Builders of truck cranes, access platforms and solar trackers need to turn a heavy load slowly, either way and without end, and hold it when the motor stops. They want one closed, ready-to-bolt unit: an enclosed worm gear slewing drive, which both carries the load and turns it. Hoses pass through its middle. The load's structure may sweep over the whole unit, so nothing may stand proud of the output face. Full-load slews last up to 30 seconds, for at most five minutes in an hour. Greasing must need no dismantling.

The maker is a medium-sized drive builder with machining, gear cutting, grinding, heat treatment, welding, painting and assembly. Outside suppliers offer castings, forgings, plate and bar, mouldings in plastic and rubber, sheet work, and standard bearings, seals and fasteners.

| Item | Target or limit |
|---|---|
| Volume | 1,000 a year |
| Slewing torque | at least 9.5 kN m |
| Slewing speed | at least 1.8 rpm |
| Hydraulic motor | 420 N m, up to 175 rpm |
| Holding torque, motor off | 45 kN m, no lasting damage |
| Tilting moment | 60 kN m |
| Play at output, new | at most 0.15° |
| Clear passage | at least 230 mm |
| Size without motor | at most 520 x 600 x 120 mm deep |
| Mass without motor | at most 80 kg |
| Motor mount | SAE J744 A, two bolts: pilot 82.55 mm, M12 at 106.4 mm; shaft 25 mm, key 8 mm |
| Load's screws | 18 x M16, class 10.9, on 390 mm |
| Frame's screws | M16, class 10.9, on 295 mm, 15° apart; up to two of 24 places may stay empty |
| Surroundings | outdoors, -30 to +60 °C, IP65 |
| Works cost | at most €1,500 |

## Design

**Turning and holding**

1. **Ratio 86:1, one thread.** I assume 30% efficiency, an estimate still to be tested. The motor then needs a ratio of at least 9,500 / (420 x 0.30) = 75, and the speed allows at most 175 / 1.8 = 97. One thread on 86 teeth fits between them. The lead angle at mid-flank is atan(212.8 / 86 / 27.2) = 5.2°, below the roughly 7° friction angle of greased steel at rest. Two threads would give about 10° and let the load run back.

2. **Tooth force.** At a working radius of 212.8 mm, slewing puts 9.5 / 0.2128 = 45 kN on the teeth and holding puts 45 / 0.2128 = 211 kN. The worm feels this as thrust, in either direction.

3. **An hourglass worm.** A straight worm on these teeth would touch over only 7.3 / sin 20° = 21 mm, against a tooth pitch of about 15 mm, so at times one tooth would carry everything. The root is 11 mm thick and 30 mm wide. With a 5.4 mm lever, 211 kN gives 211,000 x 5.4 / (30 x 11² / 6) = 1,900 MPa, far past yield. A worm whose waist follows the ring has 76 mm of thread and meets about five teeth, which brings the root to about 380 MPa if they share evenly. The ring keeps plain helical teeth that an ordinary hob cuts; only the small worm has the difficult shape.

**Carrying the load within 120 mm**

4. **One row of balls.** Forty 22.225 mm balls run on a 342.5 mm circle. Each groove has two arcs that touch the ball at 45°, so one row takes thrust, side load and tilt. A second row would add at least 22 mm to the 108 mm depth and break the limit. Tilting loads the worst ball with about 4.37 x 60,000 / (0.3425 x 40 x sin 45°) = 27 kN, so the grooves are hardened and ground.

5. **Whole rings, filled through a hole.** A split ring would need a bolted joint beside the groove. Instead, balls and PA6 spacers enter through a stepped hole in the fixed inner ring, at the one frame-screw place left empty. A pinned plug closes it. The groove there is unhardened, so it is relieved by 0.3 mm and no ball loads it. Two or three balls at a time carry nothing. Installers should keep the plug 90° from the main tilting load. A load that slews right round still passes over it, and the balls beside the gap then carry more than 27 kN.

6. **A separate top plate.** A flange in one piece with the toothed ring would block the hob: a 100 mm hob cutting 9 mm deep overruns by √(50² - 41²) = 29 mm, and the collar in front of the teeth is 24 mm long. The plate is 12 mm thick with a 4 mm spigot. Its face stands 2 mm ahead of the worm tube, so the load sweeps clear.

7. **The worm near the ball row.** The worm's axis lies only 4 mm behind the balls' plane, so its push hardly tilts the ring.

**Containing 211 kN of worm thrust**

8. **Taper roller bearings, 44.45 x 88.9 x 30.16 mm.** The thrust goes from shoulder through bearing and shims to a cap. This is the largest bearing that the bosses take; beside it their wall is only 4.5 mm. A larger one needs a deeper, heavier housing. I drew the smaller one and report its limit below.

9. **Four M12 screws, class 12.9, in each cap.** Each carries 211 / 4 = 53 kN when holding. Its proof load is about 82 kN; class 8.8 would offer about 49 kN and fail. Preload and prying by the cap aren't in this sum and have still to be worked out. The caps are cast 42CrMo4.

10. **A cast housing in ductile iron GJS-600.** A weldment would join a ring, a back wall, a tube and bosses with long seams that must stay tight. At 1,000 a year a sand casting spreads its pattern cost and puts metal where the force is: 12 mm beside the ring, more toward the hub. The frame's screws pass through the hub into the inner ring and clamp both.

11. **Shims for fit.** Packs of 0.5 to 1.5 mm centre the worm at the motor end and leave 0 to 0.05 mm end play at the other. This costs less than holding every length tightly.

**Keeping water out and grease in**

12. **Seals.** HNBR lips close both gaps at the turning ring. The outer one runs on a land 1 mm above the housing's rim, so water runs off. O-rings close the caps, the plug and the base joint; a sprung lip closes the input. Three nipples on the worm tube and one in the bore allow greasing in place.

**Making**
- Housing: sand cast, stress relieved, turned, bored, drilled, painted.
- Rings: 42CrMo4, turned and drilled, raceways hardened and ground. The outer ring is hobbed and its teeth stay as tempered, which saves tooth grinding. The loading plug is turned from the same steel, and its pin hole is reamed together with the inner ring.
- Worm: 42CrMo4 bar, turned, keyway cut, thread milled, nitrided; journals ground, flanks polished.
- Caps: sand cast steel, turned and drilled. The motor adapter's spigot and seal seat are cut in one chucking.
- Top plate: S355 plate, turned and drilled. Shims: cut from spring steel sheet.
- Spacers are injection moulded and ring seals compression moulded.
- Bought: balls, taper bearings, O-rings, shaft seal, pin, screws, nipples.

**Assembly**
1. Nest the rings; feed in spacers and balls by turns; fit plug and pin, then the inner seal.
2. Press one warm bearing cone on the worm, slide the worm into the tube, and fit the second cone and both cups.
3. Fit the shims and the motor adapter with its shaft seal and O-ring, then the shims that set end play and the end cap with its O-ring.
4. Lay in the base O-ring, twist the slewing ring into mesh, and fit four M10 screws from behind.
5. Fit the outer seal to the top plate; fix the plate on sealant with three M6 screws.
6. Fit the nipples, grease, and run both ways.

**Check against the brief**
- Slewing torque: to be tested. 9.5 kN m needs 9,500 / 86 / 0.30 = 368 N m of the motor's 420.
- Speed: met, 175 / 86 = 2.03 rpm against 1.8.
- Holding 45 kN m without damage: **missed**. The bearings' static safety is estimated at 0.9; they reach their rating near 41 kN m. Tooth flanks are also very highly pressed, and the housing may yield locally at the window ends and cap threads. Before release the worm needs bearings of the same steep taper with at least 1.2 / 0.9 = 1.33 times the static rating, which leaves the estimate a fifth to spare, in a deeper housing with larger caps. Flanks, tooth roots (with their notch and uneven sharing), window ends and cap threads must be calculated, then proved at 45 kN m.
- Holding with the motor off: to be tested, since the 7° of friction is an estimate. The margin is small, and cranes and platforms always shake, so every motor must have a spring-applied brake, which the buyer has yet to be asked for.
- Tilting 60 kN m: to be tested. First the worst ball's load, with the tilt over the plug, must be compared with the groove's static rating. The frame threads lie only 4.5 mm behind the inner groove, so the first hardened ring must be sectioned.
- Play: 0.2 mm at the teeth plus 0.05 mm end play gives 0.07° nominal; to be tested on assembled units.
- Passage: met, about 254 mm past the bore's nipple, where 230 is asked.
- Size: met as drawn, 460 x 544 x 108 mm within 520 x 600 x 120; the deeper housing must be checked against 120 mm. Nothing stands ahead of the output face.
- Mass: met as drawn, 73 kg of the 80 allowed; with the larger bearings and their housing it must be checked again.
- Motor, load and frame mounts: met, drawn at 106.4, 390 and 295 mm, with 23 of 24 frame places used. A nineteenth M16 hole in the output takes a lifting eye.
- Duty: to be tested. At 1.8 rpm about 4.2 kW is lost, which warms 73 kg of metal by roughly 4 °C in 30 s, and by up to 40 °C in an hour's five minutes if no heat escapes. The worm heats first, and once it is about 10 °C warmer than the housing, its growth takes up all 0.05 mm of end play. The shims' setting must therefore be worked out for a hot worm.
- IP65 and -30 to +60 °C: to be tested.
- Greasing in place: met, through the four nipples.
- Cost: not costed; parts and labour must be priced against the €1,500 before release. The single ball row, cast housing, unground teeth and shims serve it, and the volume of 1,000 carries the patterns and moulds.

design.py (build123d, millimetres) builds the pieces and their assembly, and ends with product, the parts list, where each made piece names the folder of its shop programs. Its other words: bodies: what moves as one, the first standing still; joins: how the copies of a body hold; joints: a tree, each at 0 in the pose drawn; couples: gears, screws, belts and cables; order: each copy with the way it comes from, and how far; show: about six seconds of the product at work; stands: false if it is held, hung or bolted down; mounted: what a wall, door or bench holds; planet: wheels on a carrier; part_of: the larger machine; yearly: how many are made in a year; spec: the ratings, loads, sizes and flows of such a product; lead: screwed in along its way; tolerances: datums, sizes and fits that matter, by piece.

FILE: design.py
import math

from build123d import *


# Ring pieces: z is the depth behind the output face, and the worm lies toward +y.
BORE = 265
BASE_Z = 108
PITCH = {5: 0.8, 6: 1, 10: 1.5, 12: 1.75, 16: 2}  # ISO metric coarse threads
DRILL_POINT = 140
CHAMFER = 1
REGISTER_PLAY = 0.08

# Worm gear, 86 : 1, right-handed: an hourglass worm on helical stub teeth
MODULE, TEETH, PRESSURE_ANGLE, BACKLASH = 5, 86, 20, 0.2
CENTRES, SHIFT, HELIX = 240, -0.4, math.radians(4.5)
REFERENCE_R = MODULE * TEETH / 2 / math.cos(HELIX)
TIP_R, ROOT_R = 216.5, REFERENCE_R + (SHIFT - 1.25) * MODULE
ROOT_FILLET, THREAD_FILLET = 2.1, 2.5

# Four-point ball race
RACE_R, RACE_Z = 171.25, 47
BALL_D, BALLS, BALL_PLAY = 22.225, 40, 0.02
RACE_ARC, ROLLING_R = 0.52 * BALL_D, RACE_R + BALL_D / 2
BALL_STEP = 360 / BALLS
BALL_ANGLES = [k * BALL_STEP for k in range(BALLS)]
SPACER_ANGLES = [angle + BALL_STEP / 2 for angle in BALL_ANGLES]
SPACER_D, SPACER_BORE, SPACER_L, SPACER_PLAY = 19, 12, 12, 0.15

# Top plate: the output face, 18 x M16 on PCD 390
PLATE_D, PLATE_BORE, PLATE_T = 433, 340, 12
PLATE_SPIGOT = 4  # centres it in the outer ring
OUTPUT_R, OUTPUT_HOLE = 195, 17
OUTPUT_ANGLES = sorted([*range(10, 360, 20), 260])  # the odd one is tapped for a lifting eye
PLATE_SCREW_ANGLES = (40, 160, 280)
PLATE_SCREW_SEAT = (6.6, 11, 6.4)  # hole, counterbore and its depth, for ISO 4762 M6

# Outer ring: a plain collar takes the threads, and the teeth stand behind it, centred on the worm
OUTER_BORE, COLLAR_R, TEETH_FRONT, OUTER_BACK = 345, 207.2, 36, 66
OUTPUT_TAP, PLATE_TAP = (16, 22, 25.5), (6, 12, 16)  # thread, its depth, drilled depth

# Inner ring: the base face, 24 places less one, M16 on PCD 295
INNER_D, INNER_FRONT, INNER_BACK = 340, 26, 71
BASE_R, BASE_HOLE, BASE_TAP = 147.5, 17.5, (16, 28, 34)
BASE_ANGLES = range(15, 360, 15)
BASE_SCREW_ANGLES = (52.5, 142.5, 217.5, 307.5)  # they fit one way only
BASE_SCREW_SEAT, BASE_SCREW_TAP = (11, 17, 18), (10, 19, 24)
RACE_NIPPLE_ANGLE = 232.5

# Loading plug, at 0 degrees: its head stops on the step in the hole, and its O-ring passes clear of the pin hole
PLUG_HOLE, PLUG_HEAD, PLUG_PLAY, PLUG_RELIEF = 23, 25, 0.03, 0.3
PLUG_FROM, PLUG_HEAD_L, PLUG_LEAD_IN, PLUG_L = 133, 16.5, 4, 35
SOFT_ZONE, SOFT_RUN_OUT = 7, 24  # the raceway is unhardened and relieved for so many degrees each side of the plug
PULLER_TAP = (6, 11, 12.5)  # it opens into the pin hole
PIN_R, PIN_D, PIN_L, PIN_SUNK, PIN_FIT, PIN_HOLE_L = 144, 8, 40, 0.3, 0.02, 40.5
PIN_TAP = (5, 8, 12)

# O-rings, as bore and cord, each squeezed by a fifth
CAP_RING, PLUG_RING, BASE_RING = (85, 2), (19, 2), (320, 3)
GROOVE_DEPTH, GROOVE_WIDTH = 0.8, 1.35  # in cords
CAP_RING_Z, PLUG_RING_Z = -3, 23

# Ring seals: a foot squeezed into a square groove, and a lip that spent grease can lift
SEAL_FOOT, FOOT_SQUEEZE, GROOVE_ROUND, LIP_T, LIP_PRESS = 4, 0.6, 0.6, 1.2, 0.8
OUTER_SEAL_Z, INNER_SEAL_Z, SEAL_GRIP = 2, 18, 0.08
OUTER_LIP_R, INNER_LIP_R = 223, 161

# Housing
SHELL_R, RIM_Z, SHELL_BACK, SHELL_ROUND = 230, 6, 71, 18
WORM_Z, TUBE_R, TUBE_END = 51, 49, 142
LOBE_R, LOBE_ANGLE, LOBE_FROM, LOBE_ROUND = 65, 30.5, 98, 4
BLEND = 6
WAIST_IN = 2  # between the bosses the tube lies so much nearer the ring
DRAFT = 1  # on the castings
SLOPE = math.tan(math.radians(DRAFT))
HUB_R, HUB_FOOT = 166, 100  # the back wall thickens toward the hub
LIP_SEAT_R, LIP_SEAT_Z = 226, 5  # the lip's land stands above the rim, so that water runs off
ROOM_R, ROOM_Z, ROOM_ROUND = 218, 67.5, 4
TUBE_BORE, SEAT_DEPTH = 72, 37  # the bore only lets the thread pass, and widens at each end for a bearing
WINDOW_L, WINDOW_W = 176, 30
CAP_SPOT = 2 * LOBE_R + 2  # spot face that clears each cap of the shell
BEARING_NIPPLE_X = 109
NIPPLE_SEATS = ((-BEARING_NIPPLE_X, LOBE_R - 2), (0, TUBE_R - WAIST_IN - 0.5), (BEARING_NIPPLE_X, LOBE_R - 2))  # along and off the worm's axis
NIPPLE_SPOT, NIPPLE_TAP = 12, (6, 8, 32)  # for DIN 71412 A, M6

# Motor adapter and end cap: z runs outward from the housing's end face
CAP_T = 26
CAP_SCREWS = [(x, y) for x in (-48, 48) for y in (-23.5, 23.5)]
CAP_SCREW_SEAT, CAP_SCREW_TAP = (13.5, 20, 13), (12, 20, 23)  # DIN 974-1, for ISO 4762 M12
PILOT_D, PILOT_DEPTH, MOTOR_BOLTS, MOTOR_THREAD = 82.58, 9, 106.4, 12  # SAE J744 A, two bolts, for a pilot of 82.55
THROAT_D = 48
SPIGOT_L, SPIGOT_PLAY = 6, 0.04
SEAL_LAND_D, SHAFT_SEAL_D, SHAFT_SEAL_W, SHAFT_SEAL_Z = 42, 55, 8, 5  # DIN 3760 A
HOLLOW_D, HOLLOW_Z, HOLLOW_DRAFT = 54, 1, 5
# A pack of 0.5 to 1.5 behind each cup: the motor's centres the worm on the wheel, and the other leaves 0 to 0.05 of end play.
SHIM_BORE, SHIM_D, SHIM_T = 68, 88.5, 1  # each pack is drawn as one ring

# Steep-angle taper roller bearing HM803149 / HM803110, the largest that the bosses take
JOURNAL_D, BEARING_D, BEARING_T, CONE_W, CUP_W, BEARING_CORNER = 44.45, 88.9, 30.16, 29.37, 23.02, 3.3
ROLLER_D, ROLLERS, CUP_ANGLE, ROLLER_LEAN, APEX_Z, APEX_TO_ROLLER = 10, 18, 20, 17.4, -91, 110.6
CUP_X = TUBE_END - SPIGOT_L - SHIM_T

# Worm: z runs from its waist toward the motor
JOURNAL_FIT, JOURNAL_LEAD_IN, NOSE_D, NOSE_L = 0.04, 3, 39.5, 3.5  # the nose leads the seal on
WORM_INPUT, WORM_TAIL = 150, -CUP_X - JOURNAL_LEAD_IN
SHOULDER = CUP_X - BEARING_T
THREAD_END, THREAD_TURNS, NECK_D, NECK_Z, SHOULDER_D, SHOULDER_FROM = 38, 7, 54, 50, 62, 72
CREST_ARC, ROOT_ARC = ROOT_R + 0.35 * MODULE, TIP_R + 0.3 * MODULE  # the flanks are nitrided and polished, not ground
CREST_END_R = CENTRES - math.sqrt(CREST_ARC**2 - THREAD_END**2)
END_RELIEF, RELIEF_FROM = 0.1, 2.3  # the flanks fall away so much in half a turn, from so many turns off the waist
SOCKET_D, SOCKET_DEPTH, SOCKET_MOUTH = 25, 42, 31  # for a 25 motor shaft
KEY_W, KEY_TO, KEY_L = 8, 15.8, 37  # DIN 6885 keyway
CHIP_ROOM_D, CHIP_ROOM_W, CENTRE_HOLE = 33, 4, 4

# Fasteners
PLATE_SCREW, HOUSING_SCREW, CAP_SCREW = (6, 16, 10, 5), (10, 35, 16, 8), (12, 30, 18, 10)  # ISO 4762: thread, length, head, key
NIPPLE_H = 10.5
HEIGHT = CENTRES + NIPPLE_SEATS[0][1] + NIPPLE_H  # of the slewing axis

UPWARD, DOWNWARD = (Align.CENTER, Align.CENTER, Align.MIN), (Align.CENTER, Align.CENTER, Align.MAX)


def polar(radius, angle):
    return radius * math.cos(math.radians(angle)), radius * math.sin(math.radians(angle))


def circle_of(radius, angles, z):
    return [(*polar(radius, angle), z) for angle in angles]


def tube_end(side):
    """The end face of the housing's worm tube: side 1 takes the motor."""
    return Plane((side * TUBE_END, CENTRES, WORM_Z), x_dir=(0, -1, 0), z_dir=(side, 0, 0))


TUBE_NIPPLES = [Plane((x, CENTRES + r, WORM_Z), x_dir=(1, 0, 0), z_dir=(0, 1, 0)) for x, r in NIPPLE_SEATS]
RACE_NIPPLE = Plane((*polar(BORE / 2 - 0.06, RACE_NIPPLE_ANGLE), RACE_Z), x_dir=(0, 0, 1), z_dir=(*polar(-1, RACE_NIPPLE_ANGLE), 0))
LOADING_HOLE = Plane((PLUG_FROM, 0, RACE_Z), x_dir=(0, 1, 0), z_dir=(1, 0, 0))


def tapped_hole(thread, depth, drilled):
    """What drill and tap take away, down from z = 0."""
    core = (thread - PITCH[thread]) / 2
    point = core / math.tan(math.radians(DRILL_POINT / 2))
    with BuildPart() as hole:
        with BuildSketch(Plane.XZ):
            Polygon((0, 0), (0, -drilled - point), (core, -drilled), (core, -depth), (thread / 2, -depth), (thread / 2, 0), align=None)
        revolve(axis=Axis.Z)
    return hole.part


def screw_seat(hole, counterbore, depth):
    return dict(radius=hole / 2, counter_bore_radius=counterbore / 2, counter_bore_depth=depth)


def o_ring_groove(bore, cord, z):
    """Section of the groove in a spigot that seals in this bore."""
    with BuildSketch() as groove, Locations((bore / 2 - GROOVE_DEPTH * cord, z)):
        Rectangle(cord, GROOVE_WIDTH * cord, align=(Align.MIN, Align.CENTER))
    return groove.sketch


def race_section():
    """Four arcs, each of which touches the ball at 45 degrees."""
    with BuildSketch() as race:
        with Locations((RACE_R, RACE_Z)):
            Circle(BALL_D)
            for angle in range(45, 360, 90):
                with Locations(Rot(0, 0, angle) * Pos(RACE_ARC - BALL_D / 2 - BALL_PLAY, 0)):
                    Circle(RACE_ARC, mode=Mode.INTERSECT)
    return race.sketch


def ring_section(bore, outside, front, back):
    with BuildSketch() as section:
        with Locations((bore / 2, front)):
            Rectangle((outside - bore) / 2, back - front, align=Align.MIN)
        chamfer(section.vertices(), CHAMFER)
    return section.sketch


def lozenge():
    """Outline of the caps and their bosses: two lobes whose flanks are tangent to the tube."""
    touch = LOBE_ANGLE + math.degrees(math.acos(TUBE_R / LOBE_R))
    with BuildSketch() as outline:
        with BuildLine():
            for turn in (0, 180):
                Line(polar(TUBE_R, turn - touch), polar(LOBE_R, turn - LOBE_ANGLE))
                CenterArc((0, 0), LOBE_R, turn - LOBE_ANGLE, 2 * LOBE_ANGLE)
                Line(polar(LOBE_R, turn + LOBE_ANGLE), polar(TUBE_R, turn + touch))
                CenterArc((0, 0), TUBE_R, turn + touch, 180 - 2 * touch)
        make_face()
        fillet([v for v in outline.vertices() if abs(v.X) > TUBE_R], LOBE_ROUND)
    return outline.sketch


def housing_body(stock=0):
    """The housing's cast outside, with stock on the lip's land and the base face."""
    with BuildPart() as shell:
        with BuildSketch(Plane.XZ) as section:
            front = RIM_Z - 3 * BLEND
            Polygon((0, front), (SHELL_R - SLOPE * (WORM_Z - front), front), (SHELL_R, WORM_Z),
                    (SHELL_R - SLOPE * (SHELL_BACK - WORM_Z), SHELL_BACK), (HUB_R + 1, HUB_FOOT), (HUB_R, BASE_Z), (0, BASE_Z), align=None)
            for r, z, radius in ((SHELL_R, WORM_Z, SHELL_R / 2), (SHELL_R, SHELL_BACK, SHELL_ROUND), (HUB_R, HUB_FOOT, BLEND)):
                fillet(section.vertices().sort_by_distance((r, z, 0))[0], radius)
        revolve(axis=Axis.Z)
        if stock:
            extrude(shell.faces().sort_by(Axis.Z)[-1], stock, taper=2 * DRAFT)
    with BuildPart() as body:
        with BuildSketch(tube_end(1).offset(-TUBE_END)):
            add(lozenge())
        extrude(amount=SHELL_R, both=True)
        bar = body.part
        add(shell.part)
        fillet(new_edges(bar, shell.part, combined=body.part), BLEND)
        for side in (1, -1):
            split(bisect_by=tube_end(side), keep=Keep.BOTTOM)
        add(shell.part)
        split(bisect_by=Plane.XY.offset(RIM_Z))
        with BuildSketch(tube_end(1)):  # the tube stands in front of the rim
            add(lozenge())
        extrude(amount=-2 * TUBE_END)
        with Locations((0, 0, RIM_Z)):
            land = RIM_Z - LIP_SEAT_Z + stock
            Cone(LIP_SEAT_R - land, LIP_SEAT_R, land, align=DOWNWARD)
        # Between the bosses the outer lobe gives way to the plain tube.
        middle, lobe = (0, CENTRES - WAIST_IN, WORM_Z), LOBE_R + WAIST_IN
        with BuildSketch(Plane(middle, x_dir=(1, 0, 0), z_dir=(0, 1, 0))) as waist:
            top, lip = lobe + BLEND, LOBE_FROM + 3 * BLEND
            half = [(LOBE_FROM - 1, TUBE_R), (LOBE_FROM + 1, lobe), (lip, lobe + 1), (lip, top)]
            Polygon(*half, *[(-x, r) for x, r in reversed(half)], align=None)
            fillet([v for v in waist.vertices() if abs(v.X) < lip - 1], BLEND)
        revolve(axis=Axis(middle, (1, 0, 0)), revolution_arc=180, mode=Mode.SUBTRACT)
    return body.part


def window():
    """The cored opening between gear room and tube, whose ends are round and blunt."""
    with BuildPart() as opening:
        with BuildSketch(Plane.XZ.offset(-CENTRES)), Locations((0, WORM_Z)):
            SlotOverall(WINDOW_L, WINDOW_W)
        extrude(amount=TUBE_R)
    return opening.part


def make_housing():
    with BuildPart() as housing:
        add(housing_body())
        with BuildSketch(Plane.XZ) as room:  # lip seat, gear room, register and bore
            Polygon((0, 0), (LIP_SEAT_R, 0), (LIP_SEAT_R, LIP_SEAT_Z), (ROOM_R, LIP_SEAT_Z), (ROOM_R, ROOM_Z), (INNER_D / 2, ROOM_Z),
                    (INNER_D / 2, INNER_BACK), (BORE / 2, INNER_BACK), (BORE / 2, BASE_Z), (0, BASE_Z), align=None)
            fillet(room.vertices().sort_by_distance((ROOM_R, ROOM_Z, 0))[0], ROOM_ROUND)
            with Locations((sum(BASE_RING) / 2, INNER_BACK)):
                Rectangle(GROOVE_WIDTH * BASE_RING[1], 2 * GROOVE_DEPTH * BASE_RING[1])
        revolve(axis=Axis.Z, mode=Mode.SUBTRACT)
        add(window(), mode=Mode.SUBTRACT)
        with BuildSketch(tube_end(1)):
            Circle(TUBE_BORE / 2)
        extrude(amount=-2 * TUBE_END, mode=Mode.SUBTRACT)
        with Locations(tube_end(1), tube_end(-1)):
            Cylinder(CAP_SPOT / 2, CAP_T, align=UPWARD, mode=Mode.SUBTRACT)
            Cylinder(BEARING_D / 2, SEAT_DEPTH, align=DOWNWARD, mode=Mode.SUBTRACT)
            Cone(BEARING_D / 2, BEARING_D / 2 + CHAMFER, CHAMFER, align=DOWNWARD, mode=Mode.SUBTRACT)  # leads the O-ring in
            with Locations(*CAP_SCREWS):
                add(tapped_hole(*CAP_SCREW_TAP), mode=Mode.SUBTRACT)
        with Locations(*TUBE_NIPPLES):
            Cylinder(NIPPLE_SPOT / 2, NIPPLE_H, align=UPWARD, mode=Mode.SUBTRACT)
            add(tapped_hole(*NIPPLE_TAP), mode=Mode.SUBTRACT)
        with Locations(*circle_of(BASE_R, BASE_ANGLES, BASE_Z)):
            Hole(BASE_HOLE / 2)
        with Locations(*circle_of(BASE_R, BASE_SCREW_ANGLES, BASE_Z)):
            CounterBoreHole(**screw_seat(*BASE_SCREW_SEAT))
    return housing.part


def plug_outline(play, start, end):
    """Head, lead-in and tip of the loading plug or its hole, as (r, z)."""
    head, tip = (PLUG_HEAD - play) / 2, (PLUG_HOLE - play) / 2
    return [(0, start), (head, start), (head, PLUG_HEAD_L), (tip, PLUG_HEAD_L + PLUG_LEAD_IN), (tip, end), (0, end)]


def soft_zone_relief():
    """The soft stretch of raceway lies as deep as the plug's groove, so that no ball loads it, and runs out along its tangents."""
    with BuildPart() as relief:
        with BuildSketch(Plane.XZ.rotated((0, 0, -SOFT_ZONE))), Locations((RACE_R, RACE_Z)):
            Circle(BALL_D / 2 + PLUG_RELIEF)
        revolve(axis=Axis.Z, revolution_arc=2 * SOFT_ZONE)
        for end in relief.faces().filter_by(GeomType.PLANE):
            extrude(end, SOFT_RUN_OUT)
    return relief.part


def make_inner_ring():
    with BuildPart() as ring:
        with BuildSketch(Plane.XZ):
            add(ring_section(BORE, INNER_D - REGISTER_PLAY, INNER_FRONT, INNER_BACK))
            add(race_section(), mode=Mode.SUBTRACT)
        revolve(axis=Axis.Z)
        with Locations(*circle_of(BASE_R, BASE_ANGLES, INNER_BACK)):
            add(tapped_hole(*BASE_TAP), mode=Mode.SUBTRACT)
        with Locations(*circle_of(BASE_R, BASE_SCREW_ANGLES, INNER_BACK)):
            add(tapped_hole(*BASE_SCREW_TAP), mode=Mode.SUBTRACT)
        with Locations(RACE_NIPPLE):
            add(tapped_hole(*NIPPLE_TAP), mode=Mode.SUBTRACT)
        with BuildSketch(Plane(LOADING_HOLE.location * Plane.XZ.location)):
            Polygon(*plug_outline(0, -PLUG_L, RACE_R - PLUG_FROM), align=None)
        revolve(axis=Axis(LOADING_HOLE.location), mode=Mode.SUBTRACT)
        add(soft_zone_relief(), mode=Mode.SUBTRACT)
        with Locations((PIN_R, 0, INNER_BACK)):
            Hole((PIN_D - PIN_FIT) / 2, PIN_HOLE_L)
    return ring.part


def tooth_angles(radius):
    """Half the angle that a wheel tooth spans at this radius, and its pressure angle there, in radians."""
    normal = math.tan(math.radians(PRESSURE_ANGLE))
    across = math.atan(normal / math.cos(HELIX))
    here = math.acos(REFERENCE_R * math.cos(across) / radius)
    return (math.pi / 2 + 2 * SHIFT * normal) / TEETH + math.tan(across) - across - math.tan(here) + here, here


def tooth_gap():
    """One helical gap, on +x where it crosses the worm's plane."""
    flank = [polar(r, 180 / TEETH - math.degrees(tooth_angles(r)[0])) for r in (ROOT_R, (ROOT_R + TIP_R) / 2, TIP_R + 1)]
    other = [(x, -y) for x, y in flank]
    with BuildPart() as gap:
        for z in (TEETH_FRONT - 2, OUTER_BACK + 1):
            twist = math.degrees((z - WORM_Z) * math.tan(HELIX) / REFERENCE_R)
            with BuildSketch(Plane.XY.offset(z).rotated((0, 0, twist))) as section:
                with BuildLine():
                    ThreePointArc(*flank)
                    Line(flank[-1], other[-1])
                    ThreePointArc(*other)
                    Line(other[0], flank[0])
                make_face()
                fillet(section.vertices().group_by(Axis.X)[0], ROOT_FILLET)
        loft(ruled=True)
    return gap.part


def make_outer_ring():
    gap = tooth_gap()
    with BuildPart() as ring:
        with BuildSketch(Plane.XZ) as section:
            add(ring_section(OUTER_BORE, 2 * COLLAR_R, PLATE_T, OUTER_BACK))
            add(ring_section(OUTER_BORE, 2 * TIP_R, TEETH_FRONT, OUTER_BACK))
            fillet(section.vertices().sort_by_distance((COLLAR_R, TEETH_FRONT, 0))[0], CHAMFER)
            add(race_section(), mode=Mode.SUBTRACT)
            with Locations((OUTER_BORE / 2, INNER_SEAL_Z)):
                RectangleRounded(2 * SEAL_FOOT, SEAL_FOOT, GROOVE_ROUND, align=(Align.CENTER, Align.MIN), mode=Mode.SUBTRACT)
        revolve(axis=Axis.Z)
        with Locations(*circle_of(OUTPUT_R, OUTPUT_ANGLES, PLATE_T)):
            add(tapped_hole(*OUTPUT_TAP), rotation=(180, 0, 0), mode=Mode.SUBTRACT)
        with Locations(*circle_of(OUTPUT_R, PLATE_SCREW_ANGLES, PLATE_T)):
            add(tapped_hole(*PLATE_TAP), rotation=(180, 0, 0), mode=Mode.SUBTRACT)
        with PolarLocations(0, TEETH):
            add(gap, mode=Mode.SUBTRACT)
    return ring.part


def make_top_plate():
    with BuildPart() as plate:
        with BuildSketch(Plane.XZ) as section:
            spigot, back = (OUTER_BORE - REGISTER_PLAY) / 2, PLATE_T + PLATE_SPIGOT
            Polygon((PLATE_BORE / 2, 0), (PLATE_D / 2, 0), (PLATE_D / 2, PLATE_T), (spigot, PLATE_T), (spigot, back), (PLATE_BORE / 2, back), align=None)
            chamfer(section.vertices().group_by(Axis.Y)[0], CHAMFER)
            chamfer(section.vertices().sort_by_distance((spigot, back, 0))[0], CHAMFER / 2)
            with Locations((PLATE_D / 2 - SEAL_FOOT, OUTER_SEAL_Z)):
                Rectangle(SEAL_FOOT, SEAL_FOOT, align=Align.MIN, mode=Mode.SUBTRACT)
        revolve(axis=Axis.Z)
        with Locations(*circle_of(OUTPUT_R, OUTPUT_ANGLES, 0)):
            Hole(OUTPUT_HOLE / 2)
        with Locations(*circle_of(OUTPUT_R, PLATE_SCREW_ANGLES, 0)), Locations(Rot(180, 0, 0)):
            CounterBoreHole(**screw_seat(*PLATE_SCREW_SEAT))
    return plate.part


def make_outer_seal():
    """Stretched over the top plate's edge into its groove; its lip runs on the raised land of the housing's rim. Drawn unsqueezed."""
    rim, heel, face = PLATE_D / 2, (PLATE_D - SEAL_GRIP) / 2 - SEAL_FOOT, LIP_SEAT_Z + LIP_PRESS
    front, back = OUTER_SEAL_Z - FOOT_SQUEEZE / 2, OUTER_SEAL_Z + SEAL_FOOT + FOOT_SQUEEZE / 2
    with BuildPart() as seal:
        with BuildSketch(Plane.XZ) as section:
            Polygon((heel, front), (rim + 1, front), (OUTER_LIP_R, face - LIP_T), (OUTER_LIP_R, face), (OUTER_LIP_R - LIP_T, face),
                    (rim + 1, front + SEAL_FOOT / 2), (rim, back), (heel, back), align=None)
            fillet(section.vertices().sort_by_distance((rim + 1, front + SEAL_FOOT / 2, 0))[0], GROOVE_ROUND)  # the lip's hinge
        revolve(axis=Axis.Z)
    return seal.part


def make_inner_seal():
    """Pushed into the outer ring's groove; its lip runs on the inner ring's face. Drawn unsqueezed."""
    bore, face = OUTER_BORE / 2, INNER_FRONT + LIP_PRESS
    front, back = INNER_SEAL_Z - FOOT_SQUEEZE / 2, INNER_SEAL_Z + SEAL_FOOT + FOOT_SQUEEZE / 2
    heel = bore + SEAL_FOOT - GROOVE_ROUND
    with BuildPart() as seal:
        with BuildSketch(Plane.XZ):
            Polygon((bore - 2, front), (heel, front), (heel, back), (bore - SEAL_FOOT, back),
                    (INNER_LIP_R + LIP_T, face), (INNER_LIP_R, face), (INNER_LIP_R, face - LIP_T), align=None)
        revolve(axis=Axis.Z)
    return seal.part


def make_spacer():
    to_ball, end, lean = polar(RACE_R, BALL_STEP / 2)[1], SPACER_L / 2, SLOPE * SPACER_L / 2
    with BuildPart() as spacer:
        with BuildSketch(Plane.XZ):
            Polygon((SPACER_BORE / 2, 0), (SPACER_BORE / 2 + lean, -end), (SPACER_D / 2 - lean, -end),
                    (SPACER_D / 2, 0), (SPACER_D / 2 - lean, end), (SPACER_BORE / 2 + lean, end), align=None)
            with Locations((0, to_ball), (0, -to_ball)):
                Circle(BALL_D / 2 + SPACER_PLAY, mode=Mode.SUBTRACT)
        revolve(axis=Axis.Z)
    return spacer.part


def make_loading_plug():
    """z runs outward from the ring's bore. Its groove is relieved, so that no ball loads it."""
    with BuildPart() as plug:
        with BuildSketch(Plane.XZ):
            Polygon(*plug_outline(PLUG_PLAY, 0, PLUG_L), align=None)
            add(o_ring_groove(PLUG_HOLE, PLUG_RING[1], PLUG_RING_Z), mode=Mode.SUBTRACT)
        revolve(axis=Axis.Z)
        chamfer([plug.edges().sort_by(Axis.Z)[end] for end in (0, -1)], CHAMFER / 2)
        with Locations((0, 0, -PLUG_FROM)):
            Torus(RACE_R, BALL_D / 2 + PLUG_RELIEF, rotation=(90, 0, 0), mode=Mode.SUBTRACT)
        with Locations(Pos(0, 0, PIN_R - PLUG_FROM) * Rot(90, 0, 0)):
            Hole(PIN_D / 2)
        add(tapped_hole(*PULLER_TAP), rotation=(180, 0, 0), mode=Mode.SUBTRACT)
    return plug.part


def flank_point(radius, wheel_angle, side):
    """The worm's flank opposite this radius of a wheel tooth's flank. It envelops the tooth, so that the two touch along a line."""
    half, pressure = tooth_angles(radius)
    angle = math.radians(wheel_angle) + side * half
    worm_r = CENTRES - radius * math.cos(angle)
    skew = radius / TEETH / worm_r - radius * math.tan(HELIX) / REFERENCE_R  # of thread and tooth
    skew_room = skew**2 * worm_r * math.cos(pressure) / 2 / max(math.sin(pressure - side * angle), 0.05)
    relief = END_RELIEF * max(abs(angle) * TEETH / math.pi - 2 * RELIEF_FROM, 0) ** 2
    angle += side * (BACKLASH / 2 + skew_room + relief) / radius
    return CENTRES - radius * math.cos(angle), radius * math.sin(angle)


def thread_groove():
    """The room that one wheel tooth sweeps round the worm while the two turn together."""
    radii = [CREST_ARC - 1 + (ROOT_ARC - CREST_ARC + 1) * k / 4 for k in range(5)]
    lengths = []
    for start in range(-180 * THREAD_TURNS, 180 * THREAD_TURNS, 180):
        with BuildPart() as half_turn:
            for angle in range(start, start + 181, 15):
                left, right = ([flank_point(r, angle / TEETH, side) for r in radii] for side in (-1, 1))
                with BuildSketch(Plane.XZ.rotated((0, 0, angle))) as section:
                    with BuildLine():
                        Spline(*left)
                        Line(left[-1], right[-1])
                        Spline(*reversed(right))
                        Line(right[0], left[0])
                    make_face()
                    fillet(section.vertices().sort_by(Axis.X)[:2], THREAD_FILLET)
            loft()
        lengths.append(half_turn.part)
    return lengths


def make_worm():
    journal, shoulder, land = (JOURNAL_D + JOURNAL_FIT) / 2, SHOULDER_D / 2, SEAL_LAND_D / 2
    half = [(CREST_END_R, THREAD_END), (NECK_D / 2, NECK_Z), (shoulder, SHOULDER_FROM), (shoulder, SHOULDER), (journal, SHOULDER),
            (journal, CUP_X), (land, CUP_X + JOURNAL_LEAD_IN)]
    with BuildPart() as worm:
        with BuildSketch(Plane.XZ) as section:
            with BuildLine():
                ThreePointArc((CREST_END_R, -THREAD_END), (CENTRES - CREST_ARC, 0), (CREST_END_R, THREAD_END))
                Polyline(*half, (land, WORM_INPUT - NOSE_L), (NOSE_D / 2, WORM_INPUT), (0, WORM_INPUT), (0, WORM_TAIL), *[(r, -z) for r, z in reversed(half)])
            make_face()
            fillet([section.vertices().sort_by_distance((journal, side * SHOULDER, 0))[0] for side in (1, -1)], CHAMFER)
        revolve(axis=Axis.Z)
        for half_turn in thread_groove():
            add(half_turn, mode=Mode.SUBTRACT)
        with Locations((0, 0, WORM_INPUT)):
            CounterSinkHole(SOCKET_D / 2, SOCKET_MOUTH / 2, SOCKET_DEPTH, 90)
        with Locations((0, 0, WORM_TAIL)):
            Cone(CENTRE_HOLE * math.tan(math.radians(30)), 0, CENTRE_HOLE, align=UPWARD, mode=Mode.SUBTRACT)
        with BuildSketch(Plane.XY.offset(WORM_INPUT - KEY_L)):
            Circle(CHIP_ROOM_D / 2)
        extrude(amount=-CHIP_ROOM_W, mode=Mode.SUBTRACT)
        with BuildSketch(Plane.XY.offset(WORM_INPUT)):
            Rectangle(KEY_TO, KEY_W, align=(Align.MIN, Align.CENTER))
        extrude(amount=-KEY_L, mode=Mode.SUBTRACT)
    return worm.part


def cap_body():
    """What adapter and end cap share: flange, spigot, O-ring groove and screw seats."""
    with BuildPart() as cap:
        with BuildSketch(Plane.XY.offset(CAP_T)):
            add(lozenge())
        extrude(amount=-CAP_T, taper=DRAFT)
        with BuildSketch():
            Circle((BEARING_D - SPIGOT_PLAY) / 2)
        extrude(amount=-SPIGOT_L)
        chamfer(cap.edges().sort_by(Axis.Z)[0], CHAMFER / 2)
        with BuildSketch(Plane.XZ):
            add(o_ring_groove(BEARING_D, CAP_RING[1], CAP_RING_Z))
        revolve(axis=Axis.Z, mode=Mode.SUBTRACT)
        with Locations((0, 0, CAP_T)), Locations(*CAP_SCREWS):
            CounterBoreHole(**screw_seat(*CAP_SCREW_SEAT))
    return cap.part


def make_motor_adapter():
    with BuildPart() as adapter:
        add(cap_body())
        with BuildSketch(Plane.XZ):  # seal seat, throat and the motor's pilot
            seat, pilot, floor, edge = SHAFT_SEAL_D / 2, PILOT_D / 2, CAP_T - PILOT_DEPTH, CHAMFER / 2
            Polygon((0, -SPIGOT_L), (seat + edge, -SPIGOT_L), (seat, 3 * edge - SPIGOT_L), (seat, SHAFT_SEAL_Z), (THROAT_D / 2, SHAFT_SEAL_Z),
                    (THROAT_D / 2, floor), (pilot, floor), (pilot, CAP_T - edge), (pilot + edge, CAP_T), (0, CAP_T), align=None)
        revolve(axis=Axis.Z, mode=Mode.SUBTRACT)
        with GridLocations(MOTOR_BOLTS, 0, 2, 1):
            Hole(MOTOR_THREAD / 2)
    return adapter.part


def cap_hollow():
    """The cast hollow that clears the worm's tail."""
    with BuildPart() as hollow:
        with BuildSketch(Plane.XY.offset(-2 * SPIGOT_L)):
            Circle(HOLLOW_D / 2)
        extrude(amount=2 * SPIGOT_L + HOLLOW_Z, taper=HOLLOW_DRAFT)
        fillet(hollow.edges().sort_by(Axis.Z)[-1], BLEND)
    return hollow.part


def make_end_cap():
    with BuildPart() as cap:
        add(cap_body())
        add(cap_hollow(), mode=Mode.SUBTRACT)
    return cap.part


def make_bearing_cup():
    slope = math.tan(math.radians(CUP_ANGLE))
    with BuildPart() as cup:
        Cylinder(BEARING_D / 2, CUP_W, align=UPWARD)
        fillet(cup.edges().sort_by(Axis.Z)[0], BEARING_CORNER)
        Cone(0.04 - APEX_Z * slope, 0.04 + (CUP_W - APEX_Z) * slope, CUP_W, align=UPWARD, mode=Mode.SUBTRACT)
    return cup.part


def make_bearing_cone():
    half = math.radians(CUP_ANGLE - ROLLER_LEAN)  # the roller's own taper
    slope, long = math.tan(math.radians(ROLLER_LEAN) - half), 0.68 * CONE_W
    low, high = BEARING_T - 0.87 * CONE_W, BEARING_T - 0.19 * CONE_W  # the raceway lies between two ribs
    r_low, r_high = (low - APEX_Z) * slope + 0.05, (high - APEX_Z) * slope + 0.05
    cage, sheet, rib = (JOURNAL_D + BEARING_D) / 4 + 0.2 * ROLLER_D, 0.12 * ROLLER_D, 0.35 * ROLLER_D
    flare = 0.41 * CONE_W * math.tan(math.radians(ROLLER_LEAN))
    with BuildPart() as cone:
        with Locations((0, 0, (low + high) / 2)):
            Cone(cage - flare, cage + flare, 0.82 * CONE_W)
            Cone(cage - flare - sheet, cage + flare - sheet, 0.82 * CONE_W, mode=Mode.SUBTRACT)
        with PolarLocations(0, ROLLERS), Locations(Pos(0, 0, APEX_Z) * Rot(0, ROLLER_LEAN, 0) * Pos(0, 0, APEX_TO_ROLLER)):
            Cone((APEX_TO_ROLLER - long / 2) * math.tan(half), (APEX_TO_ROLLER + long / 2) * math.tan(half), long)
        with BuildSketch(Plane.XZ):
            Polygon((JOURNAL_D / 2, BEARING_T - CONE_W), (r_low + sheet, BEARING_T - CONE_W), (r_low + sheet, low), (r_low, low), (r_high, high),
                    (r_high + rib, high), (r_high + rib, BEARING_T), (JOURNAL_D / 2, BEARING_T), align=None)
        revolve(axis=Axis.Z)
        fillet(cone.edges().filter_by(GeomType.CIRCLE).group_by(Axis.Z)[-1].sort_by(SortBy.RADIUS)[0], BEARING_CORNER)
    return cone.part


def make_shaft_seal():
    r, h, w = SEAL_LAND_D / 2, (SHAFT_SEAL_D - SEAL_LAND_D) / 2, SHAFT_SEAL_W
    case = [(0.93, 0), (1, 0.1), (1, 0.9), (0.93, 1), (0.76, 1), (0.72, 0.95), (0.72, 0.28)]
    lip = [(0.3, 0.28), (0.25, 0.42), (0.3, 0.56), (0.3, 0.76), (0.36, 0.8), (0.36, 0.88), (0.3, 0.95), (0.23, 0.95), (0, 0.72), (0.205, 0.28), (0.22, 0)]
    with BuildPart() as seal:
        with BuildSketch(Plane.XZ):
            Polygon(*[(r + a * h, b * w) for a, b in case], *[(r + a * w, b * w) for a, b in lip], align=None)
            with Locations((r + 0.34 * w, 0.66 * w)):
                Circle(0.07 * w)  # garter spring
        revolve(axis=Axis.Z)
    return seal.part


def make_grease_nipple():
    with BuildPart() as nipple:
        with BuildSketch(Plane.XZ):
            Polygon((0, 3), (1.25, 3), (1.25, -5.5), (2.4, -5.5), (3, -4.9), (3, 3), (2.45, 4.4), (2.45, 5.8), (3.25, 6.8), (3.25, 7.9),
                    (1.6, NIPPLE_H), (1, NIPPLE_H), (1, 10), (0, 10), align=None)
        revolve(axis=Axis.Z)
        with BuildSketch():
            RegularPolygon(3.5, 6, major_radius=False, rotation=30)
            Circle(1.25, mode=Mode.SUBTRACT)
        extrude(amount=3)
    return nipple.part


def make_screw(thread, length, head, key):
    with BuildPart() as screw:
        Cylinder(thread / 2, length, align=DOWNWARD)
        chamfer(screw.edges().sort_by(Axis.Z)[0], 0.6)
        Cylinder(head / 2, thread, align=UPWARD)
        chamfer(screw.edges().sort_by(Axis.Z)[-1], thread / 12)
        with BuildSketch(Plane.XY.offset(thread)):
            RegularPolygon(key / 2, 6, major_radius=False)
        extrude(amount=-0.55 * thread, mode=Mode.SUBTRACT)
    return screw.part


def make_pin():
    with BuildPart() as pin:
        Cylinder(PIN_D / 2, PIN_L, align=UPWARD)
        chamfer(pin.edges().filter_by(GeomType.CIRCLE), PIN_D / 10)
        with Locations((0, 0, PIN_L)):
            add(tapped_hole(*PIN_TAP), mode=Mode.SUBTRACT)
    return pin.part


def make_ball():
    with BuildPart() as ball:
        Sphere(BALL_D / 2)
    return ball.part


def make_o_ring(bore, cord):
    with BuildPart() as ring:
        Torus((bore + cord) / 2, cord / 2)
    return ring.part


def make_shim():
    with BuildPart() as shim:
        with BuildSketch():
            Circle(SHIM_D / 2)
            Circle(SHIM_BORE / 2, mode=Mode.SUBTRACT)
        extrude(amount=SHIM_T)
    return shim.part


if __name__ == "__main__":
    upright = Location((0, 0, HEIGHT), (-90, 0, 0))
    motor_end, far_end = (upright * tube_end(side).location for side in (1, -1))
    flip = Rot(180, 0, 0)
    loading_hole = upright * LOADING_HOLE.location
    bearings = [end * Pos(0, 0, CUP_X - TUBE_END) * flip for end in (motor_end, far_end)]
    between_balls = Pos(polar(RACE_R, BALL_STEP / 2)[0], 0, RACE_Z) * Rot(90, 0, 0)
    ball, spacer, cup, cone, o_ring = make_ball(), make_spacer(), make_bearing_cup(), make_bearing_cone(), make_o_ring(*CAP_RING)
    nipple, plate_screw, housing_screw, cap_screw = make_grease_nipple(), make_screw(*PLATE_SCREW), make_screw(*HOUSING_SCREW), make_screw(*CAP_SCREW)
    assembly = Compound(children=[
        upright * make_housing(),  # Housing-1
        upright * make_inner_ring(),  # Inner ring-1
        upright * make_outer_ring(),  # Toothed outer ring-1
        upright * make_top_plate(),  # Top plate-1
        upright * make_outer_seal(),  # Outer lip seal-1
        upright * make_inner_seal(),  # Inner lip seal-1
        *[upright * Pos(at) * ball for at in circle_of(RACE_R, BALL_ANGLES, RACE_Z)],  # Ball
        *[upright * Rot(0, 0, angle) * between_balls * spacer for angle in SPACER_ANGLES],  # Spacer
        loading_hole * make_loading_plug(),  # Loading plug-1
        loading_hole * Pos(0, 0, PLUG_RING_Z) * make_o_ring(*PLUG_RING),  # Plug O-ring-1
        upright * Pos(0, 0, INNER_BACK + GROOVE_DEPTH * BASE_RING[1] / 2) * make_o_ring(*BASE_RING),  # Base O-ring-1
        upright * Pos(PIN_R, 0, INNER_BACK - PIN_SUNK - PIN_L) * make_pin(),  # Plug pin-1
        motor_end * Pos(0, 0, -TUBE_END) * make_worm(),  # Worm-1
        *[place * cone for place in bearings],  # Taper roller bearing inner ring
        *[place * cup for place in bearings],  # Taper roller bearing outer ring
        motor_end * make_motor_adapter(),  # Motor adapter-1
        far_end * make_end_cap(),  # End cap-1
        *[end * Pos(0, 0, CUP_X - TUBE_END) * make_shim() for end in (motor_end, far_end)],  # Shim
        motor_end * Pos(0, 0, SHAFT_SEAL_Z) * flip * make_shaft_seal(),  # Shaft seal-1
        *[end * Pos(0, 0, CAP_RING_Z) * o_ring for end in (motor_end, far_end)],  # Cap O-ring
        *[end * Pos(x, y, CAP_T - CAP_SCREW_SEAT[2]) * cap_screw for end in (motor_end, far_end) for x, y in CAP_SCREWS],  # Cap screw 12.9, thread lock
        *[upright * Pos(at) * housing_screw for at in circle_of(BASE_R, BASE_SCREW_ANGLES, BASE_Z - BASE_SCREW_SEAT[2])],  # Housing screw, thread lock
        *[upright * Pos(at) * flip * plate_screw for at in circle_of(OUTPUT_R, PLATE_SCREW_ANGLES, PLATE_SCREW_SEAT[2])],  # Top plate screw, thread lock
        *[upright * seat.location * nipple for seat in (*TUBE_NIPPLES, RACE_NIPPLE)],  # Grease nipple
    ])

SLEW_AXIS = {"at": [0, RACE_Z, HEIGHT], "axis": [0, 1, 0]}
FRONT, BEHIND, RIGHT, LEFT = [0, -1, 0], [0, 1, 0], [1, 0, 0], [-1, 0, 0]
TAPER_BEARING = {"bought": "taper roller bearing HM803149 / HM803110, 44.45 x 88.9 x 30.16", "material": "bearing steel 100Cr6", "finish": "ground steel"}
REGISTER_Z = (ROOM_Z + INNER_BACK) / 2
ROLLING_BALL, ROLLING_AT = f"Ball-{BALLS - 1}", polar(RACE_R, 2 * BALL_STEP)  # on the hard raceway
SPIGOT_FITS = [{"at": [(BEARING_D - SPIGOT_PLAY) / 2, 0, -CHAMFER], "size": "h7"}, {"at": [SHIM_BORE / 2, 0, -SPIGOT_L], "place": 0.05}]


def copies(name, first, last):
    return [f"{name}-{k}" for k in range(first, last + 1)]


def put(names, way, travel):
    return {"put": [names] if isinstance(names, str) else names, "from": way, "travel": travel}


# Each ball and spacer goes in at the loading hole and is pushed round the race.
CLOSED_UP = {f"Spacer-{BALLS}": [-0.5, 0, 5]}
LOADING = [{**put(f"{name}-{k + 1}", LEFT, 70), "turn": {**SLEW_AXIS, "angle": -angles[k]}, **more}
           for k in reversed(range(BALLS)) for name, angles, more in (("Spacer", SPACER_ANGLES, {}), ("Ball", BALL_ANGLES, {"aside": CLOSED_UP}))]
LOADING[-1]["aside"] = {**CLOSED_UP, "Spacer-1": [-0.5, 0, -5]}

product = {
    "name": "Enclosed worm gear slewing drive",
    "yearly": 1000,
    "part_of": "truck crane",
    "stands": False,
    "mounted": ["Housing-1"],  # the frame's bolts pass through it into the inner ring
    "pieces": {
        "Housing": {"folder": "housing", "material": "ductile iron GJS-600", "finish": "#1450a5 paint"},
        "Inner ring": {"folder": "inner_ring", "material": "alloy steel 42CrMo4", "finish": "black paint"},
        "Toothed outer ring": {"folder": "outer_ring", "material": "alloy steel 42CrMo4", "finish": "black paint"},
        "Top plate": {"folder": "top_plate", "material": "structural steel S355", "finish": "black paint"},
        "Outer lip seal": {"folder": "outer_seal", "material": "rubber HNBR", "finish": "black rubber"},
        "Inner lip seal": {"folder": "inner_seal", "material": "rubber HNBR", "finish": "black rubber"},
        "Spacer": {"folder": "spacer", "material": "PA6", "finish": "ivory plastic"},
        "Loading plug": {"folder": "loading_plug", "material": "alloy steel 42CrMo4", "finish": "black paint"},
        "Worm": {"folder": "worm", "material": "alloy steel 42CrMo4", "finish": "blackened steel"},  # black phosphate
        "Motor adapter": {"folder": "motor_adapter", "material": "alloy steel 42CrMo4", "finish": "black paint"},
        "End cap": {"folder": "end_cap", "material": "alloy steel 42CrMo4", "finish": "black paint"},
        "Shim": {"folder": "shim", "material": "spring steel", "finish": "steel"},
        "Ball": {"bought": f"BALL {BALL_D}"},
        "Plug pin": {"bought": f"pull dowel pin {PIN_D} m6 x {PIN_L}, tapped M5, ISO 8735", "material": "steel", "finish": "ground steel", "grams": 14},
        "Taper roller bearing inner ring": {**TAPER_BEARING, "grams": 510},
        "Taper roller bearing outer ring": {**TAPER_BEARING, "grams": 330},
        "Shaft seal": {"bought": "rotary shaft seal 42 x 55 x 8, type A, nbr", "material": "rubber", "finish": "black rubber", "grams": 18},
        "Cap O-ring": {"bought": "ORING {}x{}".format(*CAP_RING)},
        "Plug O-ring": {"bought": "ORING {}x{}".format(*PLUG_RING)},
        "Base O-ring": {"bought": "ORING {}x{}".format(*BASE_RING)},
        "Cap screw 12.9, thread lock": {"bought": "ISO4762 M12x30", "finish": "blackened steel"},  # black zinc flake
        "Housing screw, thread lock": {"bought": "ISO4762 M10x35", "finish": "blackened steel"},
        "Top plate screw, thread lock": {"bought": "ISO4762 M6x16", "finish": "zinc steel"},
        "Grease nipple": {"bought": "grease nipple M6, DIN 71412 A, straight", "material": "zinc steel", "finish": "zinc steel", "grams": 3.1,
                          "threads": [{"male": True, "d": 6, "pitch": 1, "from": [0, 0, -5.5], "to": [0, 0, 0]}]},
    },
    "bodies": {
        "frame": ["Housing-1"],
        "worm": ["Worm-1", *copies("Taper roller bearing inner ring", 1, 2)],
        "output": ["Toothed outer ring-1", "Top plate-1", "Outer lip seal-1", "Inner lip seal-1", *copies("Top plate screw, thread lock", 1, 3)],
        "ball row": [*[name for name in copies("Ball", 1, BALLS) if name != ROLLING_BALL], *copies("Spacer", 1, BALLS)],
        "rolling ball": [ROLLING_BALL],
    },
    "joins": [
        *[[name, "Worm-1", "press"] for name in copies("Taper roller bearing inner ring", 1, 2)],
        ["Plug pin-1", "Inner ring-1", "press"],
        ["Outer lip seal-1", "Top plate-1", "press"],
        ["Inner lip seal-1", "Toothed outer ring-1", "press"],
        ["Shaft seal-1", "Motor adapter-1", "press"],
    ],
    "joints": [
        {"name": "input", "type": "hinge", "on": "frame", "moves": "worm", "at": [0, WORM_Z, HEIGHT - CENTRES], "axis": RIGHT},
        {"name": "slew", "type": "hinge", "on": "frame", "moves": "output", **SLEW_AXIS},
        {"name": "balls", "type": "hinge", "on": "frame", "moves": "ball row", **SLEW_AXIS},
        {"name": "ball spin", "type": "hinge", "on": "ball row", "moves": "rolling ball", "axis": BEHIND,
         "at": [ROLLING_AT[0], RACE_Z, HEIGHT + ROLLING_AT[1]]},
    ],
    "couples": [
        {"follows": "slew", "drive": "input", "ratio": 1 / TEETH, "between": ["Toothed outer ring-1", "Worm-1"]},
        {"follows": "balls", "drive": "slew", "ratio": ROLLING_R / 2 / RACE_R, "between": [ROLLING_BALL, "Inner ring-1"], "friction": True, "planet": True},
        {"follows": "ball spin", "drive": "slew", "ratio": ROLLING_R / BALL_D, "between": [ROLLING_BALL, "Toothed outer ring-1"], "friction": True, "planet": True},
    ],
    "order": [
        {"group": "plug", "steps": [{"put": ["Loading plug-1"]}, put("Plug O-ring-1", RIGHT, 20)]},
        {"group": "slewing ring", "steps": [
            {"put": ["Inner ring-1"]},
            put("Toothed outer ring-1", FRONT, 60),
            *LOADING,
            put("@plug", LEFT, 50),
            put("Plug pin-1", BEHIND, 40),
            put("Inner lip seal-1", FRONT, 20)]},
        {"group": "worm", "steps": [{"put": ["Worm-1"]}, put("Taper roller bearing inner ring-1", RIGHT, 50)]},
        {"group": "adapter", "steps": [{"put": ["Motor adapter-1"]}, put("Shaft seal-1", LEFT, 20), put("Cap O-ring-1", LEFT, 10)]},
        {"group": "end cap", "steps": [{"put": ["End cap-1"]}, put("Cap O-ring-2", RIGHT, 10)]},
        {"group": "top plate", "steps": [{"put": ["Top plate-1"]}, put("Outer lip seal-1", FRONT, 15)]},
        {"put": ["Housing-1"]},
        put("@worm", RIGHT, 320),
        put("Taper roller bearing inner ring-2", LEFT, 50),  # warmed, like the first
        put("Taper roller bearing outer ring-1", RIGHT, 50),
        put("Taper roller bearing outer ring-2", LEFT, 50),
        put("Shim-1", RIGHT, 30),
        put("@adapter", RIGHT, 40),
        put(copies("Cap screw 12.9, thread lock", 1, 4), RIGHT, 50),
        put("Shim-2", LEFT, 30),
        put("@end cap", LEFT, 40),
        put(copies("Cap screw 12.9, thread lock", 5, 8), LEFT, 50),
        put("Base O-ring-1", FRONT, 80),
        {**put("@slewing ring", FRONT, 80), "lead": 2 * math.pi * REFERENCE_R / math.tan(HELIX), "at": SLEW_AXIS["at"]},
        put(copies("Housing screw, thread lock", 1, 4), BEHIND, 60),
        put("@top plate", FRONT, 30),  # on a film of flange sealant, which is not drawn
        put(copies("Top plate screw, thread lock", 1, 3), FRONT, 30),
        put(copies("Grease nipple", 1, 3), [0, 0, -1], 15),
        put("Grease nipple-4", [RACE_NIPPLE.z_dir.X, 0, -RACE_NIPPLE.z_dir.Y], 15),
    ],
    "spec": {
        "size": [2 * SHELL_R, BASE_Z, HEIGHT + SHELL_R], "grams": 73000, "ip": 65, "use": "vehicle, outdoor", "celsius": [-30, 60], "rpm": 2 * TEETH,
        "mates": [["Top plate-1", "PCD 390"], ["Housing-1", "PCD 295"], ["Motor adapter-1", "PCD 106.4"],
                  ["Motor adapter-1", "SAE A mount"], ["Worm-1", "keyed hub 25"]],
        "work": [{"drive": "input", "by": "motor", "out": "slew", "travel": 360 / TEETH, "newtons": 10.8e6, "rated": 420e3}],  # torques, in N mm
        "loads": [{"joint": "slew", "newton_metres": 48000}, {"joint": "input", "newton_metres": 420},
                  {"on": "Toothed outer ring-1", "newtons": 71200, "way": [0, 0, -1], "at": [0, RACE_Z - 1000, HEIGHT]}],  # holding at rest, input, tilting
    },
    "tolerances": {
        "Housing": {"general": "ISO 2768-mK", "datums": [[BASE_R, 0, INNER_BACK], [INNER_D / 2, 0, REGISTER_Z]], "features": [
            {"at": [INNER_D / 2, 0, REGISTER_Z], "size": "H7"},
            {"at": [sum(BASE_RING) / 2, 0, INNER_BACK + GROOVE_DEPTH * BASE_RING[1]], "place": 0.05},
            *[{"at": [side * (CUP_X - CUP_W / 2), CENTRES + BEARING_D / 2, WORM_Z], "size": "H7", "position": 0.06} for side in (1, -1)],
            *[{"at": [side * TUBE_END, CENTRES + MOTOR_BOLTS / 2, WORM_Z], "place": 0.1} for side in (1, -1)]]},
        "Inner ring": {"general": "ISO 2768-mK", "features": [  # the raceways are ground in pairs, to the balls' play
            {"at": [0, (INNER_D - REGISTER_PLAY) / 2, REGISTER_Z], "size": "h6"}]},
        "Toothed outer ring": {"general": "ISO 2768-mK", "features": [{"at": [OUTER_BORE / 2, 0, PLATE_T + PLATE_SPIGOT / 2], "size": "H7"}]},
        "Top plate": {"general": "ISO 2768-mK", "features": [{"at": [(OUTER_BORE - REGISTER_PLAY) / 2, 0, PLATE_T + PLATE_SPIGOT / 2], "size": "h8"}]},
        "Worm": {"general": "ISO 2768-mK", "features": [
            {"at": [-SOCKET_D / 2, 0, WORM_INPUT - KEY_L / 2], "size": "H7"},
            {"at": [SEAL_LAND_D / 2, 0, TUBE_END], "size": "h9", "ra": 0.4},
            *[{"at": [(JOURNAL_D + JOURNAL_FIT) / 2, 0, side * (SHOULDER + CONE_W / 2)], "size": "h6"} for side in (1, -1)],
            *[{"at": [NECK_D / 2, 0, side * SHOULDER], "place": 0.05} for side in (1, -1)]]},
        "Motor adapter": {"features": [*SPIGOT_FITS, {"at": [PILOT_D / 2, 0, CAP_T - PILOT_DEPTH / 2], "size": "H8", "position": 0.05}]},
        "End cap": {"features": SPIGOT_FITS},
        "together": [["Inner ring", "Loading plug"]],
    },
    "show": [{"move": {"input": 90 * TEETH}, "seconds": 4, "steady": True}, {"move": {"input": 45 * TEETH}, "seconds": 2, "steady": True}],
}
